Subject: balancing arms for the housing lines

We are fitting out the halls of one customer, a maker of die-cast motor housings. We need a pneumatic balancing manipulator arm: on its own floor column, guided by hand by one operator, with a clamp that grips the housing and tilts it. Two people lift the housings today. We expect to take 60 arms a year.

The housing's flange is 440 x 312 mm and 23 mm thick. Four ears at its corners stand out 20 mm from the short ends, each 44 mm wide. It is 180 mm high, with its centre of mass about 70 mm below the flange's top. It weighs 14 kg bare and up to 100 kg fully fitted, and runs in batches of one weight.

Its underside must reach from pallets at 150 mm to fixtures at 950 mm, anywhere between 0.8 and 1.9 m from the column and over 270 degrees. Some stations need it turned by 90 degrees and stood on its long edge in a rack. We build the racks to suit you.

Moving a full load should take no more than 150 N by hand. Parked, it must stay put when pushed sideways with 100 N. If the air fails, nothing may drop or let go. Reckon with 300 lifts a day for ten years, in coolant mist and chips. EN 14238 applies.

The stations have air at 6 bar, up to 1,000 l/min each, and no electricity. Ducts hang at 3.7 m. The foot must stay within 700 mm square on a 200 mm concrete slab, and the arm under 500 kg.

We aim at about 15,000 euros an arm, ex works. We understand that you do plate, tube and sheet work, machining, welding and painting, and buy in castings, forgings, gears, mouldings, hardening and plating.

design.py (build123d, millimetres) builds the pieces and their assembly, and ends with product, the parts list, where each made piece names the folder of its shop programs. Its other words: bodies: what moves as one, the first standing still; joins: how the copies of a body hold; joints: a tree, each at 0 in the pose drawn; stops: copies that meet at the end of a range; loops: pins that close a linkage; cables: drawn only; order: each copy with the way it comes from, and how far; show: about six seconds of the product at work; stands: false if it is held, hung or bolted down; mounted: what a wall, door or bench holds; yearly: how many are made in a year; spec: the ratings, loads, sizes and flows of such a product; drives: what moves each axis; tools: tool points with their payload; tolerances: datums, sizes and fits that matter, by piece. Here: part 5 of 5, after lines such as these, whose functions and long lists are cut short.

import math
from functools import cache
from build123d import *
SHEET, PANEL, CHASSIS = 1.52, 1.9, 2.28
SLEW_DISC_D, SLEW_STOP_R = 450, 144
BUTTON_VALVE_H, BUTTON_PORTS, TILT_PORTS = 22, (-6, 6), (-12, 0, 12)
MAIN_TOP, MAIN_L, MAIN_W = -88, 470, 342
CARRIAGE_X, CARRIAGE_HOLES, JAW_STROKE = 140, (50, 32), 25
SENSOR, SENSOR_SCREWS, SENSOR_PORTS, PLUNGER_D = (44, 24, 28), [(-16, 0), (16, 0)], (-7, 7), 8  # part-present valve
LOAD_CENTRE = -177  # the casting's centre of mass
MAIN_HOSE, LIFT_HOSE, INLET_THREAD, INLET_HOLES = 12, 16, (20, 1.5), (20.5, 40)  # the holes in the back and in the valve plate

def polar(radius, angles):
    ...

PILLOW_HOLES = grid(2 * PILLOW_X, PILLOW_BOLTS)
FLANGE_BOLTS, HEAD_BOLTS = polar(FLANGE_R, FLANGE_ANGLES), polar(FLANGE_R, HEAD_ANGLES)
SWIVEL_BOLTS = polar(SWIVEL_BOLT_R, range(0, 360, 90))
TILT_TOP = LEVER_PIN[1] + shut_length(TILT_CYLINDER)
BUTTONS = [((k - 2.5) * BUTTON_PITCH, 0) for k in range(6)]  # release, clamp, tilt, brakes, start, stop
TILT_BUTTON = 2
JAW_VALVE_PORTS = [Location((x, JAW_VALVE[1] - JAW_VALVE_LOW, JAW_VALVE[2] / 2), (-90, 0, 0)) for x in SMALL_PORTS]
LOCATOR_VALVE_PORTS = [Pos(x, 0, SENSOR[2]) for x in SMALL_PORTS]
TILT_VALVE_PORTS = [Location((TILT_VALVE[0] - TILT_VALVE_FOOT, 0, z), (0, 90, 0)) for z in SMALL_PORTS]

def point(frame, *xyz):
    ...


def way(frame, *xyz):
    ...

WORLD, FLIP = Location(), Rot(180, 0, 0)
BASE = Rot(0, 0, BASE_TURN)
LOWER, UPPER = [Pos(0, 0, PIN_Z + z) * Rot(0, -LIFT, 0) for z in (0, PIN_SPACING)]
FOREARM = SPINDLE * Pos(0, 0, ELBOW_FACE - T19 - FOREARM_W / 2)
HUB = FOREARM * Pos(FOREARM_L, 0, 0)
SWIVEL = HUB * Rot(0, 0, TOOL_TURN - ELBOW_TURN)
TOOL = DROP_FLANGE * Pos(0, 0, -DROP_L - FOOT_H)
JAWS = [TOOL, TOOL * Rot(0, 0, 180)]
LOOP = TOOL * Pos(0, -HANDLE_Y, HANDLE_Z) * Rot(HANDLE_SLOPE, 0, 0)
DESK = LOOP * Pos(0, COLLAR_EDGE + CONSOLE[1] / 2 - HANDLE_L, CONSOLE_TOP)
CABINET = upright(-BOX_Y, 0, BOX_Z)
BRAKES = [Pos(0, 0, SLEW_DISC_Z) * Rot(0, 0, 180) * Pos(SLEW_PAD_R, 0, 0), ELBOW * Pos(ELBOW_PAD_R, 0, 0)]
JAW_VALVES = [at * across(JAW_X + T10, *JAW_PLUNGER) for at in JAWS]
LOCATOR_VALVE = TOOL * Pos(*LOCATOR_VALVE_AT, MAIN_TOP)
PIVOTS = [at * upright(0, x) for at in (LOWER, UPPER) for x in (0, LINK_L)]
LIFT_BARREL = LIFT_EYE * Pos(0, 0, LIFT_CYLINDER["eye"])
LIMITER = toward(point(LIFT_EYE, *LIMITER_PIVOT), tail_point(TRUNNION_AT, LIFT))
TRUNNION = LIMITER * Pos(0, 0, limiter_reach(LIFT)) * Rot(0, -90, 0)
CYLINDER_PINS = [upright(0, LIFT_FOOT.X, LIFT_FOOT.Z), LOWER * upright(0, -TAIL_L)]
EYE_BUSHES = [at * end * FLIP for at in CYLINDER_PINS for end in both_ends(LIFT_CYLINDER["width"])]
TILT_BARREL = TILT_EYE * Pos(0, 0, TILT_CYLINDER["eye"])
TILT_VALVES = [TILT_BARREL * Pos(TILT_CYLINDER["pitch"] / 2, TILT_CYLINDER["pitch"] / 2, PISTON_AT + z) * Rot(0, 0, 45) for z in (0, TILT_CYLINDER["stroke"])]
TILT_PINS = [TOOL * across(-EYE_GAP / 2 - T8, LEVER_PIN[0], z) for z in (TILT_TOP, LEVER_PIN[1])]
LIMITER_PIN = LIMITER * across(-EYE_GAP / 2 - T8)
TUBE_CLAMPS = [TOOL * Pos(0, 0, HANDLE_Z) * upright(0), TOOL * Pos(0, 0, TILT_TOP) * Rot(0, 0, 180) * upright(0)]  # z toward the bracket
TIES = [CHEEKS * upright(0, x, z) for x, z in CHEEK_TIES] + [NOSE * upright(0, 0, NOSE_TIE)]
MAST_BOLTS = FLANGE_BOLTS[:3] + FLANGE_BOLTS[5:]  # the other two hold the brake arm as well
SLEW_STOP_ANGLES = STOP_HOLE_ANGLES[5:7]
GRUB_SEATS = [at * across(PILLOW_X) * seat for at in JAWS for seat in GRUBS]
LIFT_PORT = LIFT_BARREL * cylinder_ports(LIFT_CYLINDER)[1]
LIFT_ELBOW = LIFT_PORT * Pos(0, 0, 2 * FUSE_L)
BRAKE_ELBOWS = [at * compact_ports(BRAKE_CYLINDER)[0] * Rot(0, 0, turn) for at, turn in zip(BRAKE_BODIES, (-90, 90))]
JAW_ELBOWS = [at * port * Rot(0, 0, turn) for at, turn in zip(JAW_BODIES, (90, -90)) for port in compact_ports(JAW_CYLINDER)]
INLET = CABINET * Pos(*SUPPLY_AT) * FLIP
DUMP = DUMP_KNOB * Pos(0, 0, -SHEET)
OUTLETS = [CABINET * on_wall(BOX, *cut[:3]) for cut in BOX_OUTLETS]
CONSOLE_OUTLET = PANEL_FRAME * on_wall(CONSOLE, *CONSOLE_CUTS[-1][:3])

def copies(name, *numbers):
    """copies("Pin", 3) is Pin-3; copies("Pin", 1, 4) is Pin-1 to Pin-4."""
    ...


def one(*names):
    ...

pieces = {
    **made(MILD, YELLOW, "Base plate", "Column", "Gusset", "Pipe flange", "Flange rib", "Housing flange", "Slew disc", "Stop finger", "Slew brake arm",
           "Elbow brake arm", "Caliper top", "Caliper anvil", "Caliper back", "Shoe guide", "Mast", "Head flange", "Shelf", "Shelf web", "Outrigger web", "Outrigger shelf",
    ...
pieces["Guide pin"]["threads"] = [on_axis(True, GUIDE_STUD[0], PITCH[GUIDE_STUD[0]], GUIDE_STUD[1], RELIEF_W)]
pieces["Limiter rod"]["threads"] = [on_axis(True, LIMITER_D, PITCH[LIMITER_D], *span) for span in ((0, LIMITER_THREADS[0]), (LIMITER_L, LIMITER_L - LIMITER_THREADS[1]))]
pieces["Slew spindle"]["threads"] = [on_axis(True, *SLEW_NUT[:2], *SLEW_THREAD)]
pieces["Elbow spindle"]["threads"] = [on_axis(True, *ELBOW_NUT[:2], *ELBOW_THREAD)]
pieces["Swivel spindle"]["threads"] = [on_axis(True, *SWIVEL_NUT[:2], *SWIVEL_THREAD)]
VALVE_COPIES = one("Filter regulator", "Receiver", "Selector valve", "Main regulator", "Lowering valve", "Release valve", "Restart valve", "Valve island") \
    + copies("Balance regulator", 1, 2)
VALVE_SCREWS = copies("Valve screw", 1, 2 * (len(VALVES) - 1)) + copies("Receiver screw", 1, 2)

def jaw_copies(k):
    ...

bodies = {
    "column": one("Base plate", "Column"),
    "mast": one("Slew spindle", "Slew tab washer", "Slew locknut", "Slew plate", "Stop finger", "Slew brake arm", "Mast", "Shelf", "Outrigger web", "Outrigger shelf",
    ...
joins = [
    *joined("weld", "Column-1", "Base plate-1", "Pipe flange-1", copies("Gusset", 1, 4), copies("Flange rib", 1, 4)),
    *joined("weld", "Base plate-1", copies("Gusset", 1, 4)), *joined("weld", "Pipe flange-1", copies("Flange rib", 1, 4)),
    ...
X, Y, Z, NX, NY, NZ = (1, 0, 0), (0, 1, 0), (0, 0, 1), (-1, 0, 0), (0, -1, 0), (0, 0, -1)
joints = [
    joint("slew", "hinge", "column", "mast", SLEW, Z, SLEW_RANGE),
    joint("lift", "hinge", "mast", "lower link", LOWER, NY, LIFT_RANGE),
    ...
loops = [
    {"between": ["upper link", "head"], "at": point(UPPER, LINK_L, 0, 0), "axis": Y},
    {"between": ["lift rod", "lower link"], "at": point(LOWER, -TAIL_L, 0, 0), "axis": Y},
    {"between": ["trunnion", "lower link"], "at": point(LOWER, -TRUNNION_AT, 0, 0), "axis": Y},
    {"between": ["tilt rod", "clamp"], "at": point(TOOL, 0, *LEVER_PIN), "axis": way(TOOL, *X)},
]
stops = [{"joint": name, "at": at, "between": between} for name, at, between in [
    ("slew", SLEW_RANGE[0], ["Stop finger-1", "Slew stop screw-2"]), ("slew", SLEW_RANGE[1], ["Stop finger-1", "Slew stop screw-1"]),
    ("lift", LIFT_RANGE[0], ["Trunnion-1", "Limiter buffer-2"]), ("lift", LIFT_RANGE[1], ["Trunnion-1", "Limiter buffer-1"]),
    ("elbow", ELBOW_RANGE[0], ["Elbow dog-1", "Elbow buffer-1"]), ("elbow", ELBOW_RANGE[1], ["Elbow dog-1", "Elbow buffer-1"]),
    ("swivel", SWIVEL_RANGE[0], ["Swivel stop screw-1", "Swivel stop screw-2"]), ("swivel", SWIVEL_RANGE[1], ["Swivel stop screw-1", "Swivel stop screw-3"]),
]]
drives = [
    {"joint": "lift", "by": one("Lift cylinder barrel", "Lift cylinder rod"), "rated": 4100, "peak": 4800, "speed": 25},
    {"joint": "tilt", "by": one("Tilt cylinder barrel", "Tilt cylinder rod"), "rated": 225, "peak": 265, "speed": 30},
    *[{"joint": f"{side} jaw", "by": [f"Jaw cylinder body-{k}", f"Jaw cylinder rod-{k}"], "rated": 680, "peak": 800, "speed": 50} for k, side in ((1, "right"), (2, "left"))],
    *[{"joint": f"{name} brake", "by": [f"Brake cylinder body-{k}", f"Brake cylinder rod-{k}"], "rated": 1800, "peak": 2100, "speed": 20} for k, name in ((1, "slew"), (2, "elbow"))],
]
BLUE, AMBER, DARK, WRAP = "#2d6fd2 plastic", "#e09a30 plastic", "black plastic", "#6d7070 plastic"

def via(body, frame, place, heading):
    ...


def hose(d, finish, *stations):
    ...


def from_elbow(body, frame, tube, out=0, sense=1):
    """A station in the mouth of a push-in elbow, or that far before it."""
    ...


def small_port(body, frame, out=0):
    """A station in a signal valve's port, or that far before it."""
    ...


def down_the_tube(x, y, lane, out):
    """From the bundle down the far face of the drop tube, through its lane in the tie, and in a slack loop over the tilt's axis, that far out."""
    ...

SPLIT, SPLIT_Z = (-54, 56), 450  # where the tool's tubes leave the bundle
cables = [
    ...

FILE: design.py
    *[hose(4, BLUE, via("drop tube", TOOL, (*SPLIT, z), NZ), via("tilt barrel", at * mouth, (up, -36, 36), (-up, 40, 20)), small_port("tilt barrel", at * mouth))
      for at, z, up in zip(TILT_VALVES, (TILT_TOP - 50, SPLIT_Z + 50), (0, 20)) for mouth in TILT_VALVE_PORTS],
    *[hose(6, AMBER, *down_the_tube(x, 44, lane, side * out), via("clamp", TOOL, (side * (out + 8), 98, 30), (side, 0.35, -0.85)), from_elbow("clamp", elbow, 6, 0, -1))
      for lane, ((side, x, out), elbow) in enumerate(zip(((1, 4, 76), (1, 12, 130), (-1, -4, 76), (-1, -12, 130)), JAW_ELBOWS))],
    *[hose(4, AMBER, *down_the_tube(side * 19, 44, lane, side * 86), via("clamp", TOOL, (side * 84, 76, -40), NZ),
           via("clamp", TOOL, (side * 44, 76, -66), (-side, 0, 0)), via("clamp", TOOL, (x, SENSOR[1] / 2 + 4, MAIN_TOP + SENSOR[2] / 2), NY))
      for side, lane, x in zip((-1, 1), (11, 6), SENSOR_PORTS)],
    *[hose(4, AMBER, *down_the_tube(side * 24, 44 + k * 5, lane + k, side * (140 + k * 6)),
           via("clamp", TOOL, (side * 195 - k * 6, y + k * 4, z), heading), small_port(body, at * mouth, 40), small_port(body, at * mouth))
      for side, lane, (y, z), heading, body, at in zip((1, -1), (4, 9), ((100, -10), (-20, 10)), ((1, 0.6, 0), (-0.6, -1, 0)), ("right jaw", "left jaw"), JAW_VALVES)
      for k, mouth in enumerate(JAW_VALVE_PORTS)],
    *[hose(4, AMBER, *down_the_tube(x, 50, lane, x - 78), via("clamp", TOOL, (x - 50, 104, 10), (0.3, 1, -0.4)), small_port("clamp", LOCATOR_VALVE * mouth))
      for x, lane, mouth in zip((-19, -14), (8, 7), LOCATOR_VALVE_PORTS)],
    *[hose(4, BLUE, via("drop tube", CONSOLE_OUTLET, (0, 0, -10), NZ), via("drop tube", DESK, (x - 14, y, -46), X), via("drop tube", DESK, (x, y, 3 - PANEL - BUTTON_VALVE_H), Z))
      for k, (x, _) in enumerate(BUTTONS) for y in (TILT_PORTS if k == TILT_BUTTON else BUTTON_PORTS)],
]


# ================================================================ order of assembly
def names(*items):
    return [name for item in items for name in ([item] if isinstance(item, str) else item)]


def first(*items):
    return {"put": names(*items)}


def put(frame, axis, travel, *items, **more):
    return {"put": names(*items), "from": way(frame, *axis), "travel": travel, **more}


def put_by(frame, moves, *items):
    return {"put": names(*items), "path": [[a - b for a, b in zip(point(frame, *move), point(frame, 0, 0, 0))] for move in moves]}


def group(name, *steps):
    return {"group": name, "steps": list(steps)}


def ribs(frame, name, start, angles):
    return [put(frame * Rot(0, 0, a), X, 400, f"{name}-{start + k}") for k, a in enumerate(angles)]


def round_about(frame, bolts, lift, items):
    """Bolts or nuts on a circle: each comes in from outside, then along its hole."""
    return [put_by(frame, [(0, 0, lift), (2 * x, 2 * y, 0)], item) for (x, y), item in zip(bolts, items)]


def bearing(place, k):
    return [f"{place} bearing outer ring-{k}", f"{place} bearing inner ring-{k}"]


def caps_on(frame, k, cap="Pin cap", screw="Cap screw"):
    """The cap and its screw on each end of the k-th pin."""
    return [put(frame, axis, 60, f"{name}-{n}") for axis, n in ((Z, 2 * k - 1), (NZ, 2 * k)) for name in (cap, screw)]


def pinned(k):
    return [put(PIVOTS[k - 1], Z, 150, f"Pivot pin-{k}"), *caps_on(PIVOTS[k - 1], k, "Pivot cap", "Pivot screw")]


def link_bearings(*bosses):
    """Each boss is greased and closed on the bench; its seals keep the inner rings in."""
    return [step for k in bosses for step in (put(PIVOTS[k - 1], Z, 90, f"Pivot spacer-{k}"), *[
        put(PIVOTS[k - 1], axis, 40, item) for axis, n in ((Z, 2 * k - 1), (NZ, 2 * k)) for item in (bearing("Pivot", n), f"Pivot seal-{n}")])]


def cheek_tie(k):
    return [put(WORLD, Z, 150, f"Cheek tie-{k}"), put(TIES[k - 1], Z, 40, f"Tie screw-{2 * k - 1}"), put(TIES[k - 1], NZ, 40, f"Tie screw-{2 * k}")]


def brake(k, arm):
    """The caliper is hung on its arm, and both slide in over the disc."""
    at, two = BRAKES[k - 1], (2 * k - 1, 2 * k)
    return [
        group(f"caliper {k}", first(f"Caliper back-{k}"), put(at, NX, 150, f"Caliper top-{k}", f"Caliper anvil-{k}"),
              put(at, Z, 50, f"Shoe guide-{k}"), put(at, Z, 50, f"Shoe bush-{k}"), put(at, Z, 100, f"Brake pad-{2 * k - 1}"), put(at, Z, 100, f"Anvil pad screw-{k}"),
              group(f"brake cylinder {k}", first(f"Brake cylinder body-{k}", f"Brake cylinder rod-{k}"), put(at, NZ, 40, f"Brake shoe-{k}"),
                    put(at, NZ, 30, f"Brake pad-{2 * k}"), put(at, NZ, 70, f"Shoe pad screw-{k}"), put(BRAKE_ELBOWS[k - 1], Z, 30, f"Small air elbow-{k}")),
              put(at, Z, 70, f"@brake cylinder {k}"), put(at, NZ, 110, copies("Brake cylinder screw", 4 * k - 3, 4 * k)),
              put(at, Z, 180, copies("Guide pin", *two)), put(at, NZ, 30, copies("Guide washer", *two)), put(at, NZ, 30, copies("Guide end screw", *two)),
              put(at, Z, 40, arm), put(at, Z, 40, copies("Guide nut", *two))),
        put(at, X, 200, f"@caliper {k}")]


def cylinder(use, frame):
    return [first(one(f"{use} cylinder barrel", f"{use} cylinder rod")), put(frame, NZ, 40, f"{use} rear eye-1"), put(frame, NZ, 60, copies(f"{use} eye screw", 1, 4)),
            put(frame, Z, 70, f"{use} rod nut-1"), put(frame, Z, 70, f"{use} rod eye-1")]


def eye_pin(frame, pin, k):
    return [put(frame, NZ, 70, pin), put(frame, Z, 30, f"Pin washer-{k}"), put(frame, Z, 30, f"Pin screw-{k}")]


def tube_clamp(k, bracket):
    at = TUBE_CLAMPS[k - 1]
    return [put(at, Z, 100, bracket), put(at, NZ, 40, f"Clamp plate-{k}"), put(at, NZ, 90, copies("Clamp screw", 4 * k - 3, 4 * k))]


def jaw(k):
    at, two = JAWS[k - 1], (2 * k - 1, 2 * k)
    return [
        put(at, Z, 80, copies("Rail", *two)), put(at, Z, 80, copies("Rail screw", 6 * k - 5, 6 * k)), put(at, X, 170, copies("Carriage", *two)),
        put_by(at, [(-12, 0, 0), (0, 0, 100)], f"Jaw cylinder body-{k}", f"Jaw cylinder rod-{k}"), put(at, X, 80, copies("Jaw cylinder screw", 4 * k - 3, 4 * k)),
        put(at, Z, 40, copies("Small air elbow", 2 * k + 1, 2 * k + 2)),
        group(f"jaw {k}", first(f"Jaw-{k}"), put(at, NX, 40, copies("Jaw slide", *two)), put(at, NX, 40, copies("Jaw tooth", *two)),
              put(at, X, 40, copies("Tooth screw", 4 * k - 3, 4 * k)), put(at, X, 40, f"Jaw valve-{k}"), put(at, X, 60, copies("Sensor screw", 2 * k + 1, 2 * k + 2))),
        put(at, X, 40, f"Push sleeve-{k}"), put(at, X, 200, f"@jaw {k}"), put(at, Z, 50, copies("Slide screw", 8 * k - 7, 8 * k)), put(at, X, 110, f"Push screw-{k}")]


order = [
    first("Base plate-1"), put(BASE, Z, 50, "Column-1"), *ribs(BASE, "Gusset", 1, range(45, 360, 90)), put(BASE, Z, 40, "Pipe flange-1"),
    *ribs(BASE, "Flange rib", 1, range(0, 360, 90)),
    put(BASE, Z, 70, copies("Anchor stud", 1, 8)), put(BASE, Z, 60, copies("Anchor washer", 1, 8)), put(BASE, Z, 60, copies("Anchor nut", 1, 8)),
    group("slew unit", first("Slew housing-1"), put(BASE, NZ, 40, "Housing flange-1"), put(BASE, Z, 160, "Slew disc-1"),
          put(BASE, Z, 70, bearing("Slew", 2)), put(BASE, Z, 30, "Slew seal-1"), put(BASE, Z, 270, "Slew spindle-1"), put(BASE, NZ, 70, bearing("Slew", 1)),
          put(BASE, NZ, 40, "Slew tab washer-1"), put(BASE, NZ, 40, "Slew locknut-1"),
          put(BASE, Z, 150, copies("Slew stop screw", 1, 2)), *round_about(BASE, polar(SLEW_STOP_R, SLEW_STOP_ANGLES), -25, copies("Slew stop nut", 1, 2)),
          group("slew plate", first("Slew plate-1"), put(WORLD, NZ, 30, "Stop finger-1")), put(WORLD, Z, 160, "@slew plate"), put(WORLD, Z, 50, copies("Spindle screw", 1, 8))),
    put(WORLD, Z, 50, "@slew unit"), *round_about(BASE, FLANGE_BOLTS, -60, copies("Flange bolt", 1, 8)), *round_about(BASE, FLANGE_BOLTS, 25, copies("Flange nut", 1, 8)),
    group("mast", first("Pipe flange-2"), put(WORLD, Z, 40, "Mast-1"), put(WORLD, Z, 40, "Head flange-1"), *ribs(WORLD, "Flange rib", 5, (0, 90, 270)),
          *ribs(WORLD, "Flange rib", 8, range(0, 360, 90)), put(WORLD, NX, 150, copies("Shelf web", 1, 2)), put(WORLD, NX, 200, "Shelf-1"),
          put(WORLD, Z, 60, copies("Cylinder lug", 3, 4)), put(WORLD, NY, 120, copies("Box saddle", 1, 2)), put(WORLD, NY, 60, copies("Box bar", 1, 2))),
    put(WORLD, Z, 50, "@mast"), *brake(1, "Slew brake arm-1"),
    *round_about(WORLD, MAST_BOLTS + FLANGE_BOLTS[3:5], -65, copies("Flange bolt", 9, 14) + copies("Brake arm bolt", 1, 2)),
    *round_about(WORLD, MAST_BOLTS + FLANGE_BOLTS[3:5], 25, copies("Flange nut", 9, 14) + copies("Flange nut", 23, 24)),
    group("outrigger", first("Outrigger web-1"), put(WORLD, Z, 40, "Outrigger shelf-1"), put(WORLD, Z, 40, copies("Cylinder lug", 1, 2))),
    put(WORLD, NX, 200, "@outrigger"), put(WORLD, NX, 380, "Web shim-1"),
    put(WORLD, NY, 60, copies("Outrigger bolt", 1, 4)), put(WORLD, Y, 40, copies("Outrigger nut", 1, 4)),
    group("mast head", first("Head flange-2"), put(WORLD, Z, 40, copies("Mast cheek", 1, 2)), *cheek_tie(1), *cheek_tie(2),
          put(WORLD, Y, 100, copies("Cheek rib", 1, 2)), put(WORLD, NY, 100, copies("Cheek rib", 3, 4))),
    put(WORLD, Z, 40, "@mast head"), *round_about(WORLD, HEAD_BOLTS, -60, copies("Flange bolt", 15, 22)), *round_about(WORLD, HEAD_BOLTS, 25, copies("Flange nut", 15, 22)),
    group("lower link", first("Link tube-1"), put(WORLD, NY, 110, copies("Link boss", 1, 2)), put(WORLD, NY, 40, "Tail plate-1"), put(WORLD, Y, 40, "Tail plate-2"), *link_bearings(1, 2)),
    put(LOWER, X, 600, "@lower link"), *pinned(1),
    group("upper link", first("Link tube-2"), put(WORLD, NY, 110, copies("Link boss", 3, 4)), *link_bearings(3, 4)),
    put(UPPER, X, 200, "@upper link"), *pinned(3),
    group("trunnion", first("Trunnion-1"), put(TRUNNION, X, 40, "Limiter bush-1")), put(TRUNNION, Z, 100, "@trunnion"), *caps_on(TRUNNION, 3),
    group("limiter", first("Limiter rod-1"), *[put(LIMITER, NZ, 250, name) for name in ("Limiter buffer-1", "Limiter nut-1", "Limiter nut-2", "Limiter nut-5")],
          put(LIMITER, NZ, 40, "Limiter rod end-1")),
    put(LIMITER, NZ, 350, "@limiter"), *[put(LIMITER, Z, 60, name) for name in ("Limiter buffer-2", "Limiter nut-3", "Limiter nut-4")],
    group("lift cylinder", *cylinder("Lift", LIFT_BARREL), *[put(at, NZ, 40, f"Eye bush-{k}") for k, at in enumerate(EYE_BUSHES, 1)],
          *[put(LIFT_PORT, Z, 30, name) for name in one("Hose-burst valve", "Rise fuse", "Blocking valve")], put(LIFT_BARREL, NX, 30, "Silencer-1"),
          group("limiter bracket", first("Limiter base-1"), put(LIFT_BARREL, Z, 30, copies("Limiter lug", 1, 2))),
          put(LIFT_BARREL, NY, 100, "@limiter bracket"), put(LIFT_BARREL, Z, 50, copies("Limiter screw", 1, 2))),
    put(LIFT_BARREL, Y, 250, "@lift cylinder"),
    *[step for k in (1, 2) for step in (put(WORLD, NY, 100, f"Cylinder pin-{k}"), *caps_on(CYLINDER_PINS[k - 1], k))], *eye_pin(LIMITER_PIN, "Limiter pin-1", 3),
    group("elbow", first("Elbow block-1"), put(WORLD, NY, 40, "Elbow cheek-1"), put(WORLD, Y, 40, "Elbow cheek-2"), *cheek_tie(3), put(WORLD, X, 60, "Elbow stop-1"),
          put(WORLD, NZ, 70, bearing("Elbow", 1)), put(WORLD, NZ, 40, "Elbow seal-1"), put(WORLD, NZ, 30, "Elbow buffer-1"),
          group("elbow spindle", first("Elbow spindle-1"), group("elbow disc", first("Elbow disc-1"), put(WORLD, Z, 30, "Elbow dog-1")),
                put(WORLD, Z, 170, "@elbow disc"), put(WORLD, Z, 40, copies("Disc screw", 1, 3)), put(WORLD, Z, 40, copies("Disc dowel", 1, 2))),
          put(WORLD, NZ, 170, "@elbow spindle"), *[put(WORLD, Z, 220, item) for item in (bearing("Elbow", 2), *one("Elbow tab washer", "Elbow locknut", "Dust cap"))],
          *brake(2, "Elbow brake arm-1"), put(WORLD, Z, 40, copies("Brake arm screw", 1, 2))),
    put(LOWER, X, 200, "@elbow"), *pinned(2), *pinned(4),
    group("forearm", first("Forearm tube-1"), put(WORLD, Z, 40, "Forearm flange-1"), put(FOREARM, NX, 40, "Forearm cap-1"), put(FOREARM, X, 100, "Swivel hub-1"),
          put(WORLD, NZ, 50, "Hub doubler-1"), put(WORLD, Z, 40, "Hub doubler-2"), put(WORLD, NZ, 30, "Swivel stop plate-1"),
          put(WORLD, NZ, 40, "Swivel stop screw-1"), put_by(HUB, [(0, 0, 13), (60, 0, 0)], "Swivel stop nut-1"),
          put(WORLD, NZ, 50, bearing("Swivel", 1)), put(WORLD, NZ, 30, "Swivel seal-1"), put(WORLD, NZ, 160, "Swivel spindle-1"), put(WORLD, Z, 70, bearing("Swivel", 2)),
          put(WORLD, Z, 60, "Swivel washer-1"), put(WORLD, Z, 40, "Swivel tab washer-1"), put(WORLD, Z, 40, "Swivel locknut-1"), put(WORLD, Z, 40, "Swivel cap-1")),
    put(WORLD, NZ, 50, "@forearm"), put(WORLD, NZ, 50, copies("Forearm screw", 1, 6)),
    group("swivel disc", first("Swivel disc-1"), put(WORLD, Z, 30, copies("Swivel stop screw", 2, 3)), put(WORLD, NZ, 30, copies("Swivel stop nut", 2, 3))),
    put(WORLD, NZ, 40, "@swivel disc"),
    group("drop tube", first("Drop tube-1"), put(WORLD, Z, 30, "Drop flange-1"), put(WORLD, NZ, 30, "Tube foot-1"), put(TOOL, X, 140, "Tilt shaft-1"), put(TOOL, Y, 40, "Shaft set screw-1")),
    put(WORLD, NZ, 40, "@drop tube"), *round_about(SWIVEL, SWIVEL_BOLTS, -50, copies("Drop flange screw", 1, 4)),
    *[put(at, X, 60, f"Pillow block housing-{k}", f"Pillow block inner ring-{k}") for k, at in enumerate(JAWS, 1)],
    *[put(at, Z, 30, f"Grub screw-{k}") for k, at in enumerate(GRUB_SEATS, 1)],
    group("clamp", first("Main plate-1"), put(WORLD, NZ, 30, copies("Locator", 1, 6)), put(WORLD, Z, 30, copies("Cylinder post", 1, 2)), *jaw(1), *jaw(2),
          put(WORLD, Z, 80, "Part-present valve-1"), put(WORLD, Z, 80, "Locator valve-1"), put(WORLD, Z, 60, copies("Sensor screw", 1, 2), copies("Sensor screw", 7, 8)),
          put(WORLD, Z, 60, copies("Post", 1, 4), copies("Corner post", 1, 4)),
          group("top plate", first("Top plate-1"), put(WORLD, Z, 30, copies("Tilt lever", 1, 2))), put(WORLD, Z, 60, "@top plate"), put(WORLD, Z, 80, copies("Post screw", 1, 4))),
    put(WORLD, NZ, 200, "@clamp"), *round_about(TOOL, PILLOW_HOLES, 60, copies("Pillow washer", 1, 4)), *round_about(TOOL, PILLOW_HOLES, 100, copies("Pillow screw", 1, 4)),
    group("handle", first("Bracket plate-1"), put(TOOL, NY, 30, copies("Handle lug", 1, 2)), put(TOOL, Y, 30, "Bracket dowel-1"),
          *[step for k, axis, back in ((1, X, NX), (2, NX, X)) for step in (
              group(f"handle half {k}", first(f"Handle half-{k}"), put(LOOP, back, 130, f"Console collar-{3 - k}")), put(LOOP, axis, 100, f"@handle half {k}"))],
          put(LOOP, X, 60, "Bumper-1"), put(LOOP, NX, 60, "Bumper-2"), put(LOOP, Z, 60, "Guard-1"),
          put(LOOP, Y, 40, "Console-1"), put(LOOP, Y, 30, copies("Console screw", 1, 4)), put(LOOP, Z, 40, copies("Push button", 1, 3), one("Tilt selector", "Selector", "Stop button")),
          put(LOOP, NZ, 100, copies("Button valve", 1, 5), "Tilt selector valve-1"), put(CONSOLE_OUTLET, Z, 20, "Console grommet-1"),
          group("cover", first("Console cover-1"), put(LOOP, X, 10, copies("Cover nut", 1, 2)), put(LOOP, NX, 10, copies("Cover nut", 3, 4))), put(LOOP, NZ, 40, "@cover"),
          put(LOOP, NX, 20, copies("Cover screw", 1, 2)), put(LOOP, X, 20, copies("Cover screw", 3, 4))),
    *tube_clamp(1, "@handle"),
    group("tilt bracket", first("Bracket plate-2"), put(TOOL, Y, 30, copies("Tilt lug", 1, 2)), put(TOOL, NY, 30, "Bracket dowel-2")),
    *tube_clamp(2, "@tilt bracket"),
    group("tilt cylinder", *cylinder("Tilt", TILT_BARREL), put(TILT_BARREL, X, 30, copies("Tilt speed regulator", 1, 2)), put(TILT_VALVES[0], X, 30, copies("Tilt valve", 1, 2))),
    put(TOOL, Y, 150, "@tilt cylinder"),
    *eye_pin(TILT_PINS[0], "Tilt pin-1", 1), *eye_pin(TILT_PINS[1], "Tilt pin-2", 2),
    group("box", first("Control box-1"), put(CABINET, Z, 30, "Lock strike-1"), put(CABINET, X, 30, copies("Hinge box leaf", 1, 2)),
          put(INLET, Z, 40, "Air inlet-1"), put(INLET, NZ, 40, "Inlet nut-1")),
    put(CABINET, Z, 60, "@box"), put(CABINET, Z, 150, copies("Standoff", 1, 4)),
    group("valves", first("Valve plate-1"), put(CABINET, Z, 100, VALVE_COPIES), put(CABINET, Z, 80, VALVE_SCREWS),
          put_by(CABINET, [(10, 0, 0), (0, 0, 60)], "Relief valve-1")),
    put_by(CABINET, [(0, 0, 20), (12, 0, 0), (0, 0, 160)], "@valves"), put(CABINET, Z, 160, copies("Box screw", 1, 4)),
    put(DUMP, Z, 40, "Dump knob-1"), put_by(CABINET, [(-15, 0, 0), (0, 0, 80)], "Dump valve-1"),
    *[put(at, Z, 20, name) for at, name in zip(OUTLETS, copies("Bundle grommet", 1, 2) + ["Hose grommet-1"])],
    group("door", first("Box door-1"), put(CABINET, X, 30, copies("Hinge door leaf", 1, 2)), put(CABINET, Z, 60, one("Lock case", "Lock handle")),
          put(CABINET, NZ, 40, copies("Lock nut", 1, 2)), *[put(CABINET, NZ, 30, name) for name in one("Lock tongue", "Tongue washer", "Tongue screw")]),
    put_by(CABINET, [(0, 42, 0), (0, 0, 60)], "@door"),
    {"put": [c for tube in ("Mast", "Link", "Forearm", "Drop tube", "Handle") for c in copies(f"{tube} tie", 1, 2)] + ["Drop tube tie-3"], "in_place": "tied"},
    put(TOOL, NZ, 120, "Casting-1", aside={c: [JAW_STROKE * a for a in way(at, *X)] for k, at in enumerate(JAWS, 1) for c in jaw_copies(k)}),
]

product = {
    "name": "Pneumatic balancing manipulator arm",
    "yearly": 60,
    "pieces": pieces,
    "bodies": bodies,
    "joins": joins,
    "joints": joints,
    "loops": loops,
    "stops": stops,
    "drives": drives,
    "tools": [{"on": "Main plate-1", "at": point(TOOL, 0, 0, LOAD_CENTRE), "payload_kg": 100}],
    "cables": cables,
    "order": order,
    "tolerances": {"together": [["Elbow disc", "Elbow spindle"]]},
    "stands": False,
    # The plate is shimmed level and grouted. The studs are bonded 125 deep in the concrete, and drawn only from the floor up
    "mounted": one("Base plate") + copies("Anchor stud", 1, 8),
    "show": [
        {"move": {"lift": -36}, "seconds": 1.2},
        {"move": {"right jaw": 20, "left jaw": 20}, "seconds": 0.3},
        {"move": {"right jaw": 0, "left jaw": 0}, "seconds": 0.3},
        {"move": {"lift": 12, "elbow": 50}, "seconds": 1.3},
        {"move": {"slew": 70, "swivel": -50}, "seconds": 1.3},
        {"move": {"tilt": 90}, "seconds": 0.9},
        {"move": {"slew": 0, "lift": 0, "elbow": 0, "swivel": 0, "tilt": 0}, "seconds": 1.4},
    ],
    "spec": {
        "grams": 400000,
        "flows": [{"of": "air", "bar": 6, "in": point(INLET, 0, 0, 26), "out": from_elbow("lift barrel", LIFT_ELBOW, LIFT_HOSE)[1], "bore": 7}],
    },
}
